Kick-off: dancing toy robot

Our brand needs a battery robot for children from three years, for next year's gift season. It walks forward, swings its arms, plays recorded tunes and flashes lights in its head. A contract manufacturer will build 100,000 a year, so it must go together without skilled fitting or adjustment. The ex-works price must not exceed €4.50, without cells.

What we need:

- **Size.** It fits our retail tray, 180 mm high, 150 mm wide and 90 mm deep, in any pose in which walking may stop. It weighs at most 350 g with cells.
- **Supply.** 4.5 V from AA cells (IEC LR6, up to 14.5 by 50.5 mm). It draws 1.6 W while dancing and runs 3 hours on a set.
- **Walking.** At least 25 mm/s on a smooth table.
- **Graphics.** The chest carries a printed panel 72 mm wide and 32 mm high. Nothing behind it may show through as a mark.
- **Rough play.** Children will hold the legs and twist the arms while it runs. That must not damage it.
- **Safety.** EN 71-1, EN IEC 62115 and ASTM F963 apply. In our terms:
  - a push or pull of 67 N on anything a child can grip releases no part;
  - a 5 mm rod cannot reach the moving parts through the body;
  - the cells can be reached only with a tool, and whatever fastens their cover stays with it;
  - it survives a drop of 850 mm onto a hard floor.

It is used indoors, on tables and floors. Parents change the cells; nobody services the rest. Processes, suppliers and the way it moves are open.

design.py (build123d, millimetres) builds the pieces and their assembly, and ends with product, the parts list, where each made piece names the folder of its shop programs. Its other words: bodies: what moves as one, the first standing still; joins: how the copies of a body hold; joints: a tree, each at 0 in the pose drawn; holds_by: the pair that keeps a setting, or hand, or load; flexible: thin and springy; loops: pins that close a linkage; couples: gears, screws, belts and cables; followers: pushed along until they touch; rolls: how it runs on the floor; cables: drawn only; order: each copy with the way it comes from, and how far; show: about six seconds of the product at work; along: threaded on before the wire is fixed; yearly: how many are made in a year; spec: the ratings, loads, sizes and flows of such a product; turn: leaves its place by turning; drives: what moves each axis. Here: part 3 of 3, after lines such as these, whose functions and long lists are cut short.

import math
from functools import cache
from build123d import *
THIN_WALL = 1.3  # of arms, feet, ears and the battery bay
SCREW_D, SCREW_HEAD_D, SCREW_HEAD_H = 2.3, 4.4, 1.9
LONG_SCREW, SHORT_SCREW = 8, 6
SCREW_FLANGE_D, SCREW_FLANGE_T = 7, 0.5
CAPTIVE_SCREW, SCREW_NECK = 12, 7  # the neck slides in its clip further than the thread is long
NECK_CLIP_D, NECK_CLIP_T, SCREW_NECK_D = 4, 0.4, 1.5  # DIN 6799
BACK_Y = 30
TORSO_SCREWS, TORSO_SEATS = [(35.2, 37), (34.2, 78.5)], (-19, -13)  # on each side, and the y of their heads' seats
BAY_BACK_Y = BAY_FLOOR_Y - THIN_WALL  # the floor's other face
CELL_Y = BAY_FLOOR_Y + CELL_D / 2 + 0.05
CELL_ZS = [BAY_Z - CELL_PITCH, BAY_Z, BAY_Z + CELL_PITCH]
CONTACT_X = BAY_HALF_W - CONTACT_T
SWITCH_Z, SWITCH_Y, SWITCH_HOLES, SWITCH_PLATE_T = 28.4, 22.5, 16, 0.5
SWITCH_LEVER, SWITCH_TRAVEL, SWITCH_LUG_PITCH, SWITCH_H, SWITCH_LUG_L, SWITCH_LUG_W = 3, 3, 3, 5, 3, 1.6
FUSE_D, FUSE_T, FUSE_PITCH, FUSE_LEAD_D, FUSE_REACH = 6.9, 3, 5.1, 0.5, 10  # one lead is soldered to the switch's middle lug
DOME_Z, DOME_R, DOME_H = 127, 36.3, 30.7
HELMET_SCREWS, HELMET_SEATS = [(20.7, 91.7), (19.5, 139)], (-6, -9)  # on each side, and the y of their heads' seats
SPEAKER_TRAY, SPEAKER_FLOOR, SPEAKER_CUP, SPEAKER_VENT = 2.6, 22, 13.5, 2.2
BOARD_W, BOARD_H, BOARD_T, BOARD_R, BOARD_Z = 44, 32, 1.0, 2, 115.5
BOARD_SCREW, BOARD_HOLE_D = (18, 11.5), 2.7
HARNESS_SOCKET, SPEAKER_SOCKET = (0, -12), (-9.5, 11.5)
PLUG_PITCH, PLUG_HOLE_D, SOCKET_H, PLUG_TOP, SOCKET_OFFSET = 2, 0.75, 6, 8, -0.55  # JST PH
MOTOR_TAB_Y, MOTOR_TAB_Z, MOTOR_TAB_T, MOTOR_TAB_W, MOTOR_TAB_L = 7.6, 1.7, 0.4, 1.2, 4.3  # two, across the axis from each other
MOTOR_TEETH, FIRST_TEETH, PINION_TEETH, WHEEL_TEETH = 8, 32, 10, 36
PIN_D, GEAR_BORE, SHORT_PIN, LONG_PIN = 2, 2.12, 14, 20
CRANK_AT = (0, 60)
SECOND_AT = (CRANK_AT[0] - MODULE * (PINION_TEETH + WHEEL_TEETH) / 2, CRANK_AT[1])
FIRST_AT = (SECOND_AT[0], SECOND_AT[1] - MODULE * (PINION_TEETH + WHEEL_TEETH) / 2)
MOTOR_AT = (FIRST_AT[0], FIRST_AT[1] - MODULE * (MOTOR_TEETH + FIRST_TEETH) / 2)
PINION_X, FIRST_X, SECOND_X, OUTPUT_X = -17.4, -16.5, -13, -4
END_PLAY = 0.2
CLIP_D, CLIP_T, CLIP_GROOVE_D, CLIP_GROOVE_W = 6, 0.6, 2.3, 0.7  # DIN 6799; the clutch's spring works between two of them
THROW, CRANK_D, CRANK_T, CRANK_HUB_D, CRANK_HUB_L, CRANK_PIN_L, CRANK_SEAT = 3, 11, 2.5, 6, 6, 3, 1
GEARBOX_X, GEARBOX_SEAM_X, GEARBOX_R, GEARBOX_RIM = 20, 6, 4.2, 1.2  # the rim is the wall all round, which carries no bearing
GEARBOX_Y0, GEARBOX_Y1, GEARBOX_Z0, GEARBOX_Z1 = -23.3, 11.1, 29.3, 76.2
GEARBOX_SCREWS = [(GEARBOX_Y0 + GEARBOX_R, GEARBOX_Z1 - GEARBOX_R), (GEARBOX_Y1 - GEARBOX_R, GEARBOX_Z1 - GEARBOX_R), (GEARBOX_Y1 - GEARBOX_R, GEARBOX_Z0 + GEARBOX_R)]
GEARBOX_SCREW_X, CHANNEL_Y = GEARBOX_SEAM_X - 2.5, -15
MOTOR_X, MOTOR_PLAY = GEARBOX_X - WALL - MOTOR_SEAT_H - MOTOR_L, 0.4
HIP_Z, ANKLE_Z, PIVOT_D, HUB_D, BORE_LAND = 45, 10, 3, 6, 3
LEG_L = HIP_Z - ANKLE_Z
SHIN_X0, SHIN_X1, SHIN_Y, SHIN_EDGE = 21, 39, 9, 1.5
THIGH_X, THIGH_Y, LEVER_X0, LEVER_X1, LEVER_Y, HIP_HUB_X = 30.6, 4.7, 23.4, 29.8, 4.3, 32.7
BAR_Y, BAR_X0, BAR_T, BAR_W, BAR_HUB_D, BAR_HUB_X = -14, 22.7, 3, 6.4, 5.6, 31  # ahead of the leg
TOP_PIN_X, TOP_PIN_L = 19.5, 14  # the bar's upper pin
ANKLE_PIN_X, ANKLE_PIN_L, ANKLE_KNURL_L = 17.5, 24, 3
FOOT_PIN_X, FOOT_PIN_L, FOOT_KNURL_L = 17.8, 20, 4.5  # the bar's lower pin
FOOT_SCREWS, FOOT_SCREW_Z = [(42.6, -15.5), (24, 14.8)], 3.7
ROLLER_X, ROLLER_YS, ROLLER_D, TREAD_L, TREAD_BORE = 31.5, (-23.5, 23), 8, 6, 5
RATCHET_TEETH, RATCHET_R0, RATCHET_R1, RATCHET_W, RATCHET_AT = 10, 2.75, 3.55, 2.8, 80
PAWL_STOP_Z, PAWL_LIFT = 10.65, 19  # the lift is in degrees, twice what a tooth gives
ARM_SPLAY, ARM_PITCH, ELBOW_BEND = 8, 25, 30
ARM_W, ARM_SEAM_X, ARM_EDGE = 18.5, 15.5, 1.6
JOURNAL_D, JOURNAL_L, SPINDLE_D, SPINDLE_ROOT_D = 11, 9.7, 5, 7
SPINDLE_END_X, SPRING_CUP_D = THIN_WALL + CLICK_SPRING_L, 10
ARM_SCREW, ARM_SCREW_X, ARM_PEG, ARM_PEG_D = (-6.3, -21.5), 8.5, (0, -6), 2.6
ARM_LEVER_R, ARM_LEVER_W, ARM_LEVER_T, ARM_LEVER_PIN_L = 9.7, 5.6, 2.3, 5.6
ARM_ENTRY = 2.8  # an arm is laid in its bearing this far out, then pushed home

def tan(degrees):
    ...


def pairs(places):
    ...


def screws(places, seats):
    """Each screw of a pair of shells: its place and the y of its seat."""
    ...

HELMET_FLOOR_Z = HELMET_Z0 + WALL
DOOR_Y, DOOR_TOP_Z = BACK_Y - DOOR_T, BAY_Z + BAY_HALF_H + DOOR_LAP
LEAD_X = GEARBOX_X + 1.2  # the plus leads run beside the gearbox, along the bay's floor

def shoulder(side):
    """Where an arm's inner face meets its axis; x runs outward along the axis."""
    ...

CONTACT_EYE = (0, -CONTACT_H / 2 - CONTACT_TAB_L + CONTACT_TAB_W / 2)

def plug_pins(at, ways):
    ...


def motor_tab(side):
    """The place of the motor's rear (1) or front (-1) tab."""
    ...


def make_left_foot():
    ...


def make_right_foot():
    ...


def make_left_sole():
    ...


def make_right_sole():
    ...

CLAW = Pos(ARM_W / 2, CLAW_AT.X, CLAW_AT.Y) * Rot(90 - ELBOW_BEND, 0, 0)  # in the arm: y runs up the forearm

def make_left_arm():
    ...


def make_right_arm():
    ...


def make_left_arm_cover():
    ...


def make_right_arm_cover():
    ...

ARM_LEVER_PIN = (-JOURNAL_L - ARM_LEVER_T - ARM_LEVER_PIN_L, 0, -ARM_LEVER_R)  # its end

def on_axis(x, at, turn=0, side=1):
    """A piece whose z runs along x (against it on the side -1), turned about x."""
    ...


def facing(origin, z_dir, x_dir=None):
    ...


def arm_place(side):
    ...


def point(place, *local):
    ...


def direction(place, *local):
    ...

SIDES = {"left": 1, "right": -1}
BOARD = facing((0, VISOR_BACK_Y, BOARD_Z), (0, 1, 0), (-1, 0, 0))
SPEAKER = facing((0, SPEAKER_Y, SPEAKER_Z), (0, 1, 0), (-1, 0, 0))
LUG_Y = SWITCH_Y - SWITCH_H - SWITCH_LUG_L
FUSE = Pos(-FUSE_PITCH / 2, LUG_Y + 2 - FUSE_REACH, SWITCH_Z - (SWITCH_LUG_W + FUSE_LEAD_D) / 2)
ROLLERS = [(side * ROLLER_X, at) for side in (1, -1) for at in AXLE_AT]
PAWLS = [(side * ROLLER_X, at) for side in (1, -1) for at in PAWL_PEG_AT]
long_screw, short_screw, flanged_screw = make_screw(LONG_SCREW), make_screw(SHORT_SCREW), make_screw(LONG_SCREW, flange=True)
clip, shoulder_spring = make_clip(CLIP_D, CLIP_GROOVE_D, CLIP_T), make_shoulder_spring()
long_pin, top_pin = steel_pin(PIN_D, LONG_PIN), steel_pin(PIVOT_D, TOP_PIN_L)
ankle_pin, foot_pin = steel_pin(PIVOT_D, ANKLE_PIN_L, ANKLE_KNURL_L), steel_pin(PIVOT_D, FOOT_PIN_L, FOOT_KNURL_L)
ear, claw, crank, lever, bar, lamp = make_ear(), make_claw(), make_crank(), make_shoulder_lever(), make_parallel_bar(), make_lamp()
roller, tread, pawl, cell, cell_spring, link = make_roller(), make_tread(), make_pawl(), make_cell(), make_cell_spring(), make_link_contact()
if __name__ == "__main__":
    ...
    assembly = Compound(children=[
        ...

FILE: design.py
        *[on_axis(side * FOOT_PIN_X, (BAR_Y, ANKLE_Z), side=side) * foot_pin for side in (1, -1)],  # Lower bar pin
        *[on_axis(side * ANKLE_PIN_X, (0, ANKLE_Z), side=side) * ankle_pin for side in (1, -1)],  # Ankle pin
        Location() * make_left_foot(),  # Left foot-1
        Location() * make_right_foot(),  # Right foot-1
        Location() * make_left_sole(),  # Left sole-1
        Location() * make_right_sole(),  # Right sole-1
        *[on_axis(x, at) * roller for x, at in ROLLERS],  # Roller
        *[on_axis(x + way * (RATCHET_W / 2 + END_PLAY), at, side=way) * tread for way in (1, -1) for x, at in ROLLERS],  # Roller tread
        *[on_axis(x - LONG_PIN / 2, at) * long_pin for x, at in ROLLERS],  # Roller axle
        *[on_axis(x, at) * pawl for x, at in PAWLS],  # Pawl
        arm_place(1) * make_left_arm(),  # Left arm-1
        arm_place(-1) * make_right_arm(),  # Right arm-1
        arm_place(1) * make_left_arm_cover(),  # Left arm cover-1
        arm_place(-1) * make_right_arm_cover(),  # Right arm cover-1
        *[arm_place(side) * Pos((side - 1) * ARM_W / 2, 0, 0) * CLAW * claw for side in (1, -1)],  # Claw
        *[shoulder(side) * lever for side in (1, -1)],  # Shoulder lever
        *[shoulder(side) * on_axis(THIN_WALL, (0, 0)) * shoulder_spring for side in (1, -1)],  # Shoulder spring
        *[shoulder(side) * on_axis(SPINDLE_END_X, (0, 0)) * flanged_screw for side in (1, -1)],  # Shoulder screw
        *[facing((x, y, z), (0, 1, 0)) * long_screw for (x, z), y in screws(TORSO_SCREWS, TORSO_SEATS)],  # Torso screw
        *[facing((x, y, z), (0, 1, 0)) * long_screw for (x, z), y in screws(HELMET_SCREWS, HELMET_SEATS)],  # Helmet screw
        *[BOARD * Pos(*at, BOARD_T) * long_screw for at in pairs([BOARD_SCREW])],  # Board screw
        *[on_axis(GEARBOX_SCREW_X, at, side=-1) * long_screw for at in GEARBOX_SCREWS],  # Gearbox screw
        *[facing((x, SWITCH_Y - SWITCH_PLATE_T, z), (0, -1, 0)) * short_screw for x, z in pairs([(SWITCH_HOLES / 2, SWITCH_Z)])],  # Switch screw
        *[facing((x, y, FOOT_SCREW_Z), (0, 0, -1)) * long_screw for x, y in pairs(FOOT_SCREWS)],  # Foot screw
        *[arm_place(side) * on_axis(side * ARM_SCREW_X, ARM_SCREW, side=-side) * long_screw for side in (1, -1)],  # Arm screw
    ])


# ---------------------------------------------------------------- product

WHITE, BLUE, NATURAL = "#f4f5f8 plastic", "#1c6cd0 clear plastic", "#e9e6da plastic"
ACETAL, PLATED = "acetal (POM)", "nickel"
MOTOR_NAME = "small brushed DC motor 130, 4.5 V, 6800 rpm, 0.4 A at stall"
SWITCH_NAME = "panel slide switch SPDT, 1 A 30 V, 3 mm travel"
SPEAKER_NAME = "small loudspeaker 28 x 5, 8 ohm, 0.5 W"
X, UP, FRONT, BACK, LEFT, RIGHT, DOWN = [1, 0, 0], [0, 0, 1], [0, -1, 0], [0, 1, 0], [1, 0, 0], [-1, 0, 0], [0, 0, -1]
WIRE_D, WIRE_BEND = 1.0, 4  # 28 AWG
HIP_SWING = math.degrees(math.asin(THROW / (CRANK_AT[1] - HIP_Z)))
STRIDE = 4 * LEG_L * THROW / (CRANK_AT[1] - HIP_Z)  # travel for a turn of the crank; the ratchets lose about a tenth of it
ARM_SWING = 15
ARM_PIN_AT = (ARM_LEVER_PIN[0] + 1.2, 0, -ARM_LEVER_R)
ARM_PIN_DRIFT = tan(ARM_SPLAY) / (1 + ARM_LEVER_R / (point(shoulder(1), *ARM_PIN_AT)[2] - HIP_Z))  # the splayed pin goes deeper as it climbs the leg's slot


def made(material, finish, *names, **more):
    return {name: {"folder": name.lower().replace(" ", "_"), "material": material, "finish": finish, **more} for name in names}


def copies(name, count):
    return [f"{name}-{k + 1}" for k in range(count)]


def hinge(name, on, at, swing=None, axis=X, **more):
    return {"name": name, "type": "hinge", "on": on, "moves": name.replace("hip", "leg").replace("ankle", "foot").replace("shoulder", "arm"),
            "at": at, "axis": axis, **({"range": [-swing, swing]} if swing else {}), **more}


def put(what, way=None, travel=30):
    return {"put": [what] if isinstance(what, str) else what, **({"from": way, "travel": travel} if way else {})}


def wire(colour, *corners):
    """A lead along straight runs, with round bends."""
    corners, through = [Vector(*c) for c in corners], []
    for k, (a, b) in enumerate(zip(corners, corners[1:])):
        way, length = (b - a).normalized(), (b - a).length
        bends = (k > 0) + (k < len(corners) - 2)
        run = min(WIRE_BEND, length / max(bends, 1))
        start, end = a + way * run * (k > 0), b - way * run * (k < len(corners) - 2)
        through += [["frame", [round(v, 2) for v in p], [round(v, 3) for v in way]] for p in ([start, end] if (end - start).length > 1 else [(start + end) / 2 if 0 < k < len(corners) - 2 else (start if k == 0 else end)])]
    return {"d": WIRE_D, "finish": f"{colour} plastic", "through": through}


def up_the_neck(pin, y):
    """From over the gearbox to that pin of the harness plug."""
    x, plug_y, z = point(BOARD, plug_pins(HARNESS_SOCKET, 4)[pin - 1][0], HARNESS_SOCKET[1] + SOCKET_OFFSET, BOARD_T + PLUG_TOP)
    return [(x, y, LOOM_Z), (x, y, z), (x, plug_y, z)]


def speaker_lead(colour, pin):
    x, y, z = point(BOARD, plug_pins(SPEAKER_SOCKET, 2)[pin - 1][0], SPEAKER_SOCKET[1] + SOCKET_OFFSET, BOARD_T + PLUG_TOP)
    pad_x, pad_y, pad_z = point(SPEAKER, 3 * pin - 4.5, -(SPEAKER_FLOOR + SPEAKER_CUP) / 4, -SPEAKER_TRAY - 1.1)
    top, low = DOME_Z + 20, HELMET_FLOOR_Z + 10  # a service loop, so that the helmet's halves can lie apart with the plug in
    return wire(colour, (x, y, z), (x, 0, z), (x, 0, top), (x, 9, top), (x, 9, low), (pad_x, pad_y - 7, low + 2 * pin - 2), (pad_x, pad_y - 7, pad_z), (pad_x, pad_y, pad_z))


def motor_lead(colour, side, pin, y):
    """From a tab of the motor, round the boss of the bar's pin and up the channel on the gearbox's lid."""
    (tab_y, tab_z), past_y, lane = motor_tab(side), BAR_Y + 1 + side * 5.6, CHANNEL_Y + side * 0.55
    return wire(colour, (TAB_X, tab_y, tab_z + MOTOR_TAB_W / 2), (TAB_X, past_y, HIP_Z + 1), (TAB_X, lane, HIP_Z + 6), (TAB_X, lane, LOOM_Z), (11 + 3 * side, y, LOOM_Z), *up_the_neck(pin, y))


LOOM_Z, UNDER_Z, TAB_X, EYE_Y = GEARBOX_Z1 + 3, GEARBOX_Z0 + 0.3, GEARBOX_X + 0.7, CELL_Y + CONTACT_EYE[1]
FUSE_END = point(FUSE, -FUSE_PITCH / 2, FUSE_REACH - 0.5, 0)


def treads(k):
    return [f"Roller tread-{k}", f"Roller tread-{k + len(ROLLERS)}"]


def leg_steps(side, n):
    """The foot is filled and closed upside down; leg and bar are then pinned to it."""
    name, inward = side.title(), [-SIDES[side], 0, 0]
    rollers = [2 * n - 1, 2 * n]
    return [
        *[{"group": f"roller {k}", "steps": [put(f"Roller-{k}"), put(treads(k)[0], LEFT, 12), put(treads(k)[1], RIGHT, 12), put(f"Roller axle-{k}", RIGHT, 22)]} for k in rollers],
        {"group": f"{side} leg", "steps": [
            put(f"{name} foot-1"), put([f"Pawl-{k}" for k in rollers], DOWN, 15), *[put(f"@roller {k}", DOWN, 15) for k in rollers],
            put(f"{name} sole-1", DOWN, 12), put([f"Foot screw-{n}", f"Foot screw-{n + 2}"], DOWN, 12),
            put(f"{name} leg-1", UP, 15), put(f"Ankle pin-{n}", inward, 30), put(f"Parallel bar-{n}", UP, 15), put(f"Lower bar pin-{n}", inward, 26)]}]


def arm_steps(side, n):
    name, out = side.title(), direction(shoulder(SIDES[side]), 1, 0, 0)
    inward = [-v for v in out]
    return {"group": f"{side} arm", "steps": [
        put(f"{name} arm-1"), put(f"Shoulder lever-{n}", inward, 20), put(f"Shoulder spring-{n}", out, 18), put(f"Shoulder screw-{n}", out, 20),
        put(f"Claw-{n}", out, 22), put(f"{name} arm cover-1", out, 15), put(f"Arm screw-{n}", inward, 22)]}


FEET = [(side, n, k) for n, side in enumerate(SIDES, 1) for k in (2 * n - 1, 2 * n)]

product = {
    "name": "Dancing toy robot",
    "yearly": 100000,
    "pieces": {
        **made("ABS", WHITE, "Torso front", "Torso rear", "Battery door", "Helmet front", "Helmet rear", "Claw",
               *[f"{side} {piece}" for side in ("Left", "Right") for piece in ("arm", "arm cover", "leg", "foot", "sole")]),
        **made("ABS", "#3a3d44 plastic", "Gearbox case", "Gearbox lid"),
        **made("PC", BLUE, "Visor", "Ear", "Forehead lens"),
        **made(ACETAL, NATURAL, "Motor pinion", "First gear", "Second gear", "Output gear", "Clutch hub", "Parallel bar", "Shoulder lever", "Roller", "Pawl"),
        **made("zinc ZP5 (Zamak 5)", "zinc steel", "Crank"),
        **made("TPE", "grey rubber", "Roller tread"),
        **made("steel DC01", PLATED, "Link contact", "Plus contact", "Minus contact"),
        **made("stainless steel 304", PLATED, "Cell spring"),
        **made("spring steel", "steel", "Clutch spring", "Shoulder spring"),
        **made("steel 42CrMo4", "steel", "Crank shaft"),  # hardened and tempered
        **made("steel C45", "steel", "Hip pin"),
        **made("FR4", "green", "Circuit board"),
        **{name: {"bought": f"TAPPING {SCREW_D}x{LONG_SCREW}"} for name in ("Torso screw", "Helmet screw", "Board screw", "Gearbox screw", "Foot screw", "Arm screw")},
        "Switch screw": {"bought": f"TAPPING {SCREW_D}x{SHORT_SCREW}"},
        "Door screw": {"bought": f"captive thread-forming pan head screw {SCREW_D} x {CAPTIVE_SCREW}, neck {SCREW_NECK_D} x {SCREW_NECK}", "material": "steel", "finish": "zinc steel", "grams": 0.4,
                       "threads": [{"male": True, "d": SCREW_D, "pitch": -1, "from": [0, 0, -SCREW_NECK], "to": [0, 0, -CAPTIVE_SCREW]}]},
        "Door clip": {"bought": f"DIN6799 {SCREW_NECK_D}"},
        "Shoulder screw": {"bought": f"thread-forming screw {SCREW_D} x {LONG_SCREW} with a flanged head, {SCREW_FLANGE_D} across", "material": "steel", "finish": "zinc steel", "grams": 0.5,
                           "threads": [{"male": True, "d": SCREW_D, "pitch": -1, "from": [0, 0, 0], "to": [0, 0, -LONG_SCREW]}]},
        "First gear pin": {"bought": f"ISO2338 {PIN_D}x{SHORT_PIN}"},
        **{name: {"bought": f"ISO2338 {PIN_D}x{LONG_PIN}"} for name in ("Second gear pin", "Roller axle")},
        "Upper bar pin": {"bought": f"ISO2338 {PIVOT_D}x{TOP_PIN_L}"},
        **{name: {"bought": f"steel pin {PIVOT_D} x {length}, knurled at one end", "material": "steel", "finish": "zinc steel", "grams": round(0.055 * length, 1)}
           for name, length in (("Ankle pin", ANKLE_PIN_L), ("Lower bar pin", FOOT_PIN_L))},
        **{name: {"bought": f"DIN6799 {CLIP_GROOVE_D}"} for name in ("Clutch clip", "Hip clip")},
        "Fuse": {"bought": "radial resettable fuse (PTC), 0.75 A hold, 1.3 A trip, 6 V", "material": "epoxy", "finish": "#d9b23a plastic", "grams": 0.3},
        "Cell": {"bought": "CELL AA", "grams": 23},
        "LED": {"bought": "LED 3"},
        "Motor": {"bought": MOTOR_NAME, "material": "steel", "finish": "zinc steel", "grams": 17},
        "Motor shaft": {"bought": MOTOR_NAME, "material": "steel", "finish": "steel", "grams": 0.5},
        "Motor capacitor": {"bought": "ceramic disc capacitor 100 nF 50 V", "material": "ceramic", "finish": "#c8772e plastic", "grams": 0.1},
        "Slide switch body": {"bought": SWITCH_NAME, "material": "zinc steel", "finish": "zinc steel", "grams": 0.9},
        "Slide switch lever": {"bought": SWITCH_NAME, "material": "pom", "finish": "red plastic", "grams": 0.15},
        "Speaker": {"bought": SPEAKER_NAME, "material": "zinc steel", "finish": "zinc steel", "grams": 5.3},
        "Speaker cone": {"bought": SPEAKER_NAME, "material": "polyester film", "finish": "black", "grams": 0.16, "flexible": True},
        **{f"{use} {part}": {"bought": f"JST PH {part}, {ways} ways, 2 A", "material": "PA6", "finish": NATURAL, "grams": 0.08 * ways}
           for use, ways in (("Harness", 4), ("Speaker", 2)) for part in ("socket", "plug")},
    },
    "bodies": {
        "frame": ["Torso front-1"],
        "switch": ["Slide switch lever-1"],
        "motor": ["Motor shaft-1", "Motor pinion-1"],
        "first gear": ["First gear-1"],
        "second gear": ["Second gear-1"],
        # the output gear turns with the shaft up to about 28 mN m
        "crank": ["Crank shaft-1", "Output gear-1", "Clutch hub-1", "Clutch spring-1", *copies("Clutch clip", 2), *copies("Crank", 2)],
        **{name: members for n, side in enumerate(SIDES, 1) for name, members in {
            f"{side} leg": [f"{side.title()} leg-1"],
            f"{side} bar": [f"Parallel bar-{n}"],
            f"{side} foot": [f"{side.title()} foot-1", f"{side.title()} sole-1", f"Foot screw-{n}", f"Foot screw-{n + 2}", f"Ankle pin-{n}", f"Lower bar pin-{n}"],
            # an arm turns with its lever up to about 50 mN m; forced by hand it clicks on, 45 degrees at a time, until it meets the ear
            f"{side} arm": [f"{side.title()} arm-1", f"{side.title()} arm cover-1", f"Claw-{n}", f"Arm screw-{n}",
                            f"Shoulder lever-{n}", f"Shoulder spring-{n}", f"Shoulder screw-{n}"]}.items()},
        **{f"roller {k}": [f"Roller-{k}", *treads(k), f"Roller axle-{k}"] for side, n, k in FEET},
        **{f"pawl {k}": [f"Pawl-{k}"] for side, n, k in FEET},
    },

    "joins": [
        ["Forehead lens-1", "Helmet front-1", "glue"], ["Speaker-1", "Helmet rear-1", "glue"],
        *[[contact, "Torso rear-1", "press"] for contact in ("Plus contact-1", "Minus contact-1", *copies("Link contact", 2))],  # their barbs bite in
        ["Cell spring-1", "Link contact-2", "weld"], ["Cell spring-2", "Link contact-1", "weld"], ["Cell spring-3", "Minus contact-1", "weld"],
        *[[part, "Circuit board-1", "solder"] for part in (*copies("LED", 3), "Harness socket-1", "Speaker socket-1")],
        ["Harness plug-1", "Harness socket-1", "press"], ["Speaker plug-1", "Speaker socket-1", "press"],  # friction locks that pull off by hand
        ["Fuse-1", "Slide switch body-1", "solder"], ["Motor capacitor-1", "Motor-1", "solder"], ["Motor pinion-1", "Motor shaft-1", "press"],
        *[[part, "Crank shaft-1", "press"] for part in ("Clutch hub-1", *copies("Crank", 2))],
        *[[f"{pin} pin-{n}", f"{side.title()} foot-1", "press"] for n, side in enumerate(SIDES, 1) for pin in ("Ankle", "Lower bar")],
        ["Upper bar pin-1", "Gearbox lid-1", "press"], ["Upper bar pin-2", "Gearbox case-1", "press"],
        *[[part, f"Roller-{k}", "press"] for side, n, k in FEET for part in (f"Roller axle-{k}", *treads(k))],
    ],
    "joints": [
        hinge("crank", "frame", [0, *CRANK_AT]), hinge("second gear", "frame", [SECOND_X, *SECOND_AT]),
        hinge("first gear", "frame", [FIRST_X, *FIRST_AT]), hinge("motor", "frame", [MOTOR_X, *MOTOR_AT]),
        *[joint for side, s in SIDES.items() for joint in (
            hinge(f"{side} hip", "frame", [s * LEVER_X1, 0, HIP_Z], round(HIP_SWING + 0.1, 1)),
            hinge(f"{side} bar", "frame", [s * (BAR_X0 + BAR_T / 2), BAR_Y, HIP_Z], round(HIP_SWING + 0.1, 1)),
            hinge(f"{side} ankle", f"{side} leg", [s * (SHIN_X0 + SHIN_X1) / 2, 0, ANKLE_Z], round(HIP_SWING + 0.1, 1)),
            hinge(f"{side} shoulder", "frame", point(shoulder(s), -JOURNAL_L / 2, 0, 0), ARM_SWING + 0.5, direction(shoulder(s), s, 0, 0)))],
        *[hinge(f"roller {k}", f"{side} foot", [SIDES[side] * ROLLER_X, *ROLLERS[k - 1][1]]) for side, n, k in FEET],
        *[hinge(f"pawl {k}", f"{side} foot", [SIDES[side] * ROLLER_X, *PAWLS[k - 1][1]], range=[-PAWL_LIFT, 2]) for side, n, k in FEET],
        {"name": "switch", "type": "slide", "on": "frame", "moves": "switch", "at": [0, SWITCH_Y, SWITCH_Z], "axis": X, "range": [0, SWITCH_TRAVEL],
         "holds_by": ["Slide switch lever-1", "Slide switch body-1"]},
    ],
    "couples": [
        {"follows": "second gear", "drive": "crank", "ratio": -WHEEL_TEETH / PINION_TEETH, "between": ["Second gear-1", "Output gear-1"]},
        {"follows": "first gear", "drive": "second gear", "ratio": -WHEEL_TEETH / PINION_TEETH, "between": ["First gear-1", "Second gear-1"]},
        {"follows": "motor", "drive": "first gear", "ratio": -FIRST_TEETH / MOTOR_TEETH, "between": ["Motor pinion-1", "First gear-1"]},
    ],
    "loops": [loop for side, s in SIDES.items() for loop in (
        {"between": [f"{side} leg", "crank"], "type": "slot", "at": [s * (LEVER_X0 + 1.2), CRANK_AT[0], CRANK_AT[1] + s * THROW], "axis": X, "along": UP},
        {"between": [f"{side} bar", f"{side} foot"], "at": [s * (BAR_X0 + BAR_T / 2), BAR_Y, ANKLE_Z], "axis": X},
        {"between": [f"{side} leg", f"{side} arm"], "type": "slot", "at": point(shoulder(s), *ARM_PIN_AT), "axis": X, "along": [-s * ARM_PIN_DRIFT, 0, 1]})],
    "followers": [{"joint": f"pawl {k}", "between": [f"Pawl-{k}", f"Roller-{k}"], "toward": 1} for side, n, k in FEET],
    "rolls": {"along": FRONT, "wheels": [[f"roller {k}", *treads(k)] for side, n, k in FEET]},
    # 4000 rpm and 0.7 mN m at the motor, through 51.8:1 at 70%; the clutch slips at the peak
    "drives": [{"joint": "crank", "by": ["Motor-1", "Motor shaft-1"], "rated": 0.025, "peak": 0.03, "speed": 462}],
    # One rail: 4.5 V from three AA cells, 0.35 A running and 0.75 A at the most. It runs from the lowest cell through the fuse and the slide switch,
    # which stops everything, to harness pin 4, and back from pin 1 to the top cell. Motor: MOSFET Q1 with diode D1, harness pins 2 and 3.
    # Speaker: from the voice chip through the bridge Q2, Q4 to Q6, which R8 feeds, by its own plug. Three LEDs: on the board, from the chip. There is no brake, encoder or sensor.
    "cables": [
        wire("red", (-CONTACT_X, EYE_Y, CELL_ZS[0]), (-LEAD_X, EYE_Y, CELL_ZS[0]), (-LEAD_X, EYE_Y + 0.5, UNDER_Z), (-13, BAY_BACK_Y + 0.7, UNDER_Z), (-9, *FUSE_END[1:]), FUSE_END),
        wire("red", (SWITCH_LUG_PITCH, LUG_Y + 1, SWITCH_Z), (8, LUG_Y + 1, SWITCH_Z), (13, BAY_BACK_Y + 0.7, UNDER_Z), (LEAD_X, EYE_Y + 0.5, UNDER_Z),
             (LEAD_X, EYE_Y, LOOM_Z), (12, 6, LOOM_Z), *up_the_neck(4, 6)),
        wire("black", (CONTACT_X, EYE_Y, CELL_ZS[2]), (LEAD_X + 2, EYE_Y - 0.5, CELL_ZS[2] + 1), (LEAD_X + 2, 4, LOOM_Z), (14, 3, LOOM_Z), *up_the_neck(1, 3)),
        motor_lead("blue", 1, 3, 0), motor_lead("yellow", -1, 2, -3),
        speaker_lead("white", 1), speaker_lead("green", 2),
    ],
    "order": [
        {"group": "motor", "steps": [put(["Motor-1", "Motor shaft-1"]), put("Motor pinion-1", RIGHT, 8)]},
        {"group": "crank shaft", "steps": [put("Crank shaft-1"), put("Clutch hub-1", RIGHT, 20), put("Clutch clip-1", FRONT, 6), put("Output gear-1", LEFT, 28),
                                           put("Clutch spring-1", LEFT, 24), put("Clutch clip-2", FRONT, 6)]},
        *leg_steps("left", 1), *leg_steps("right", 2), arm_steps("left", 1), arm_steps("right", 2),
        {"group": "drive", "steps": [
            put("Gearbox case-1"), put(["First gear pin-1", "Second gear pin-1"], LEFT), put("First gear-1", LEFT), put("Second gear-1", LEFT),
            put("@motor", LEFT), put("@crank shaft", LEFT, 35), put("Crank-2", RIGHT, 10), put("Gearbox lid-1", LEFT, 35), put(copies("Gearbox screw", 3), RIGHT, 45),
            put("Crank-1", LEFT, 10), put("Motor capacitor-1", LEFT, 6), put("Hip pin-1", LEFT, 70), put("@left leg", LEFT, 25), put("@right leg", RIGHT, 25),
            put(copies("Hip clip", 2), FRONT, 6), put("Upper bar pin-1", LEFT, 20), put("Upper bar pin-2", RIGHT, 20)]},
        {"group": "door", "steps": [put("Battery door-1"), put(copies("Door screw", 2), BACK, 15), {"put": copies("Door clip", 2), "path": [[0, -2, 0], [0, 0, -6]]}]},
        *[{"group": f"contact {k}", "steps": [put(plate), put(f"Cell spring-{k}", [side, 0, 0], 8)]}
          for k, plate, side in ((1, "Link contact-2", -1), (2, "Link contact-1", 1), (3, "Minus contact-1", -1))],
        {"group": "back", "steps": [put("Torso rear-1"), *[put(f"@contact {k}", BACK, 25) for k in (1, 2, 3)], put("Plus contact-1", BACK, 25),
                                    put(["Slide switch body-1", "Slide switch lever-1"], FRONT, 35), put(copies("Switch screw", 2), FRONT, 32), put("Fuse-1", FRONT, 20)]},
        {"group": "board", "steps": [put("Circuit board-1"), put(copies("LED", 3), FRONT, 8), put(["Harness socket-1", "Speaker socket-1"], BACK, 8)]},
        {"group": "face", "steps": [put("Helmet front-1"), put("Forehead lens-1", FRONT, 6), put("Visor-1", BACK, 35), put("@board", BACK), put(copies("Board screw", 2), BACK)]},
        {"group": "nape", "steps": [put("Helmet rear-1"), put(["Speaker-1", "Speaker cone-1"], FRONT, 32)]},
        put("Torso front-1"), put("@drive", BACK, 80),
        *[{"put": [f"@{side} arm"], "path": [direction(shoulder(s), ARM_ENTRY, 0, 0), [0, 60, 0]]} for side, s in SIDES.items()],
        put("@back", BACK, 60), put(copies("Torso screw", 4), BACK, 60),
        put("@face", FRONT, 25), put("Harness plug-1", BACK, 12), put(copies("Ear", 2), BACK, 20), put("Speaker plug-1", BACK, 12), put("@nape", BACK, 30),
        put(copies("Helmet screw", 4), BACK, 50), *[put(cell, BACK, 20) for cell in copies("Cell", 3)],
        # the door's screws hang back on their clips while it swings shut, and are driven last
        {"put": ["@door"], "turn": {"at": [0, BACK_Y, DOOR_TOP_Z], "axis": X, "angle": 20}, "path": [[0, 1.1, -3], [0, 12, 0]]},
    ],
    "show": [{"move": {"switch": SWITCH_TRAVEL}, "seconds": 0.5}, {"light": True, "seconds": 0.5},
             {"move": {"crank": 6 * 360, "roll": round(6 * STRIDE)}, "seconds": 4.7, "steady": True}, {"move": {"switch": 0}, "seconds": 0.4}],
    "spec": {"grams": 269, "size": [131, None, 159], "volts": 4.5, "watts": 1.6, "run_hours": 3, "use": "toy", "drop_mm": 850},
}
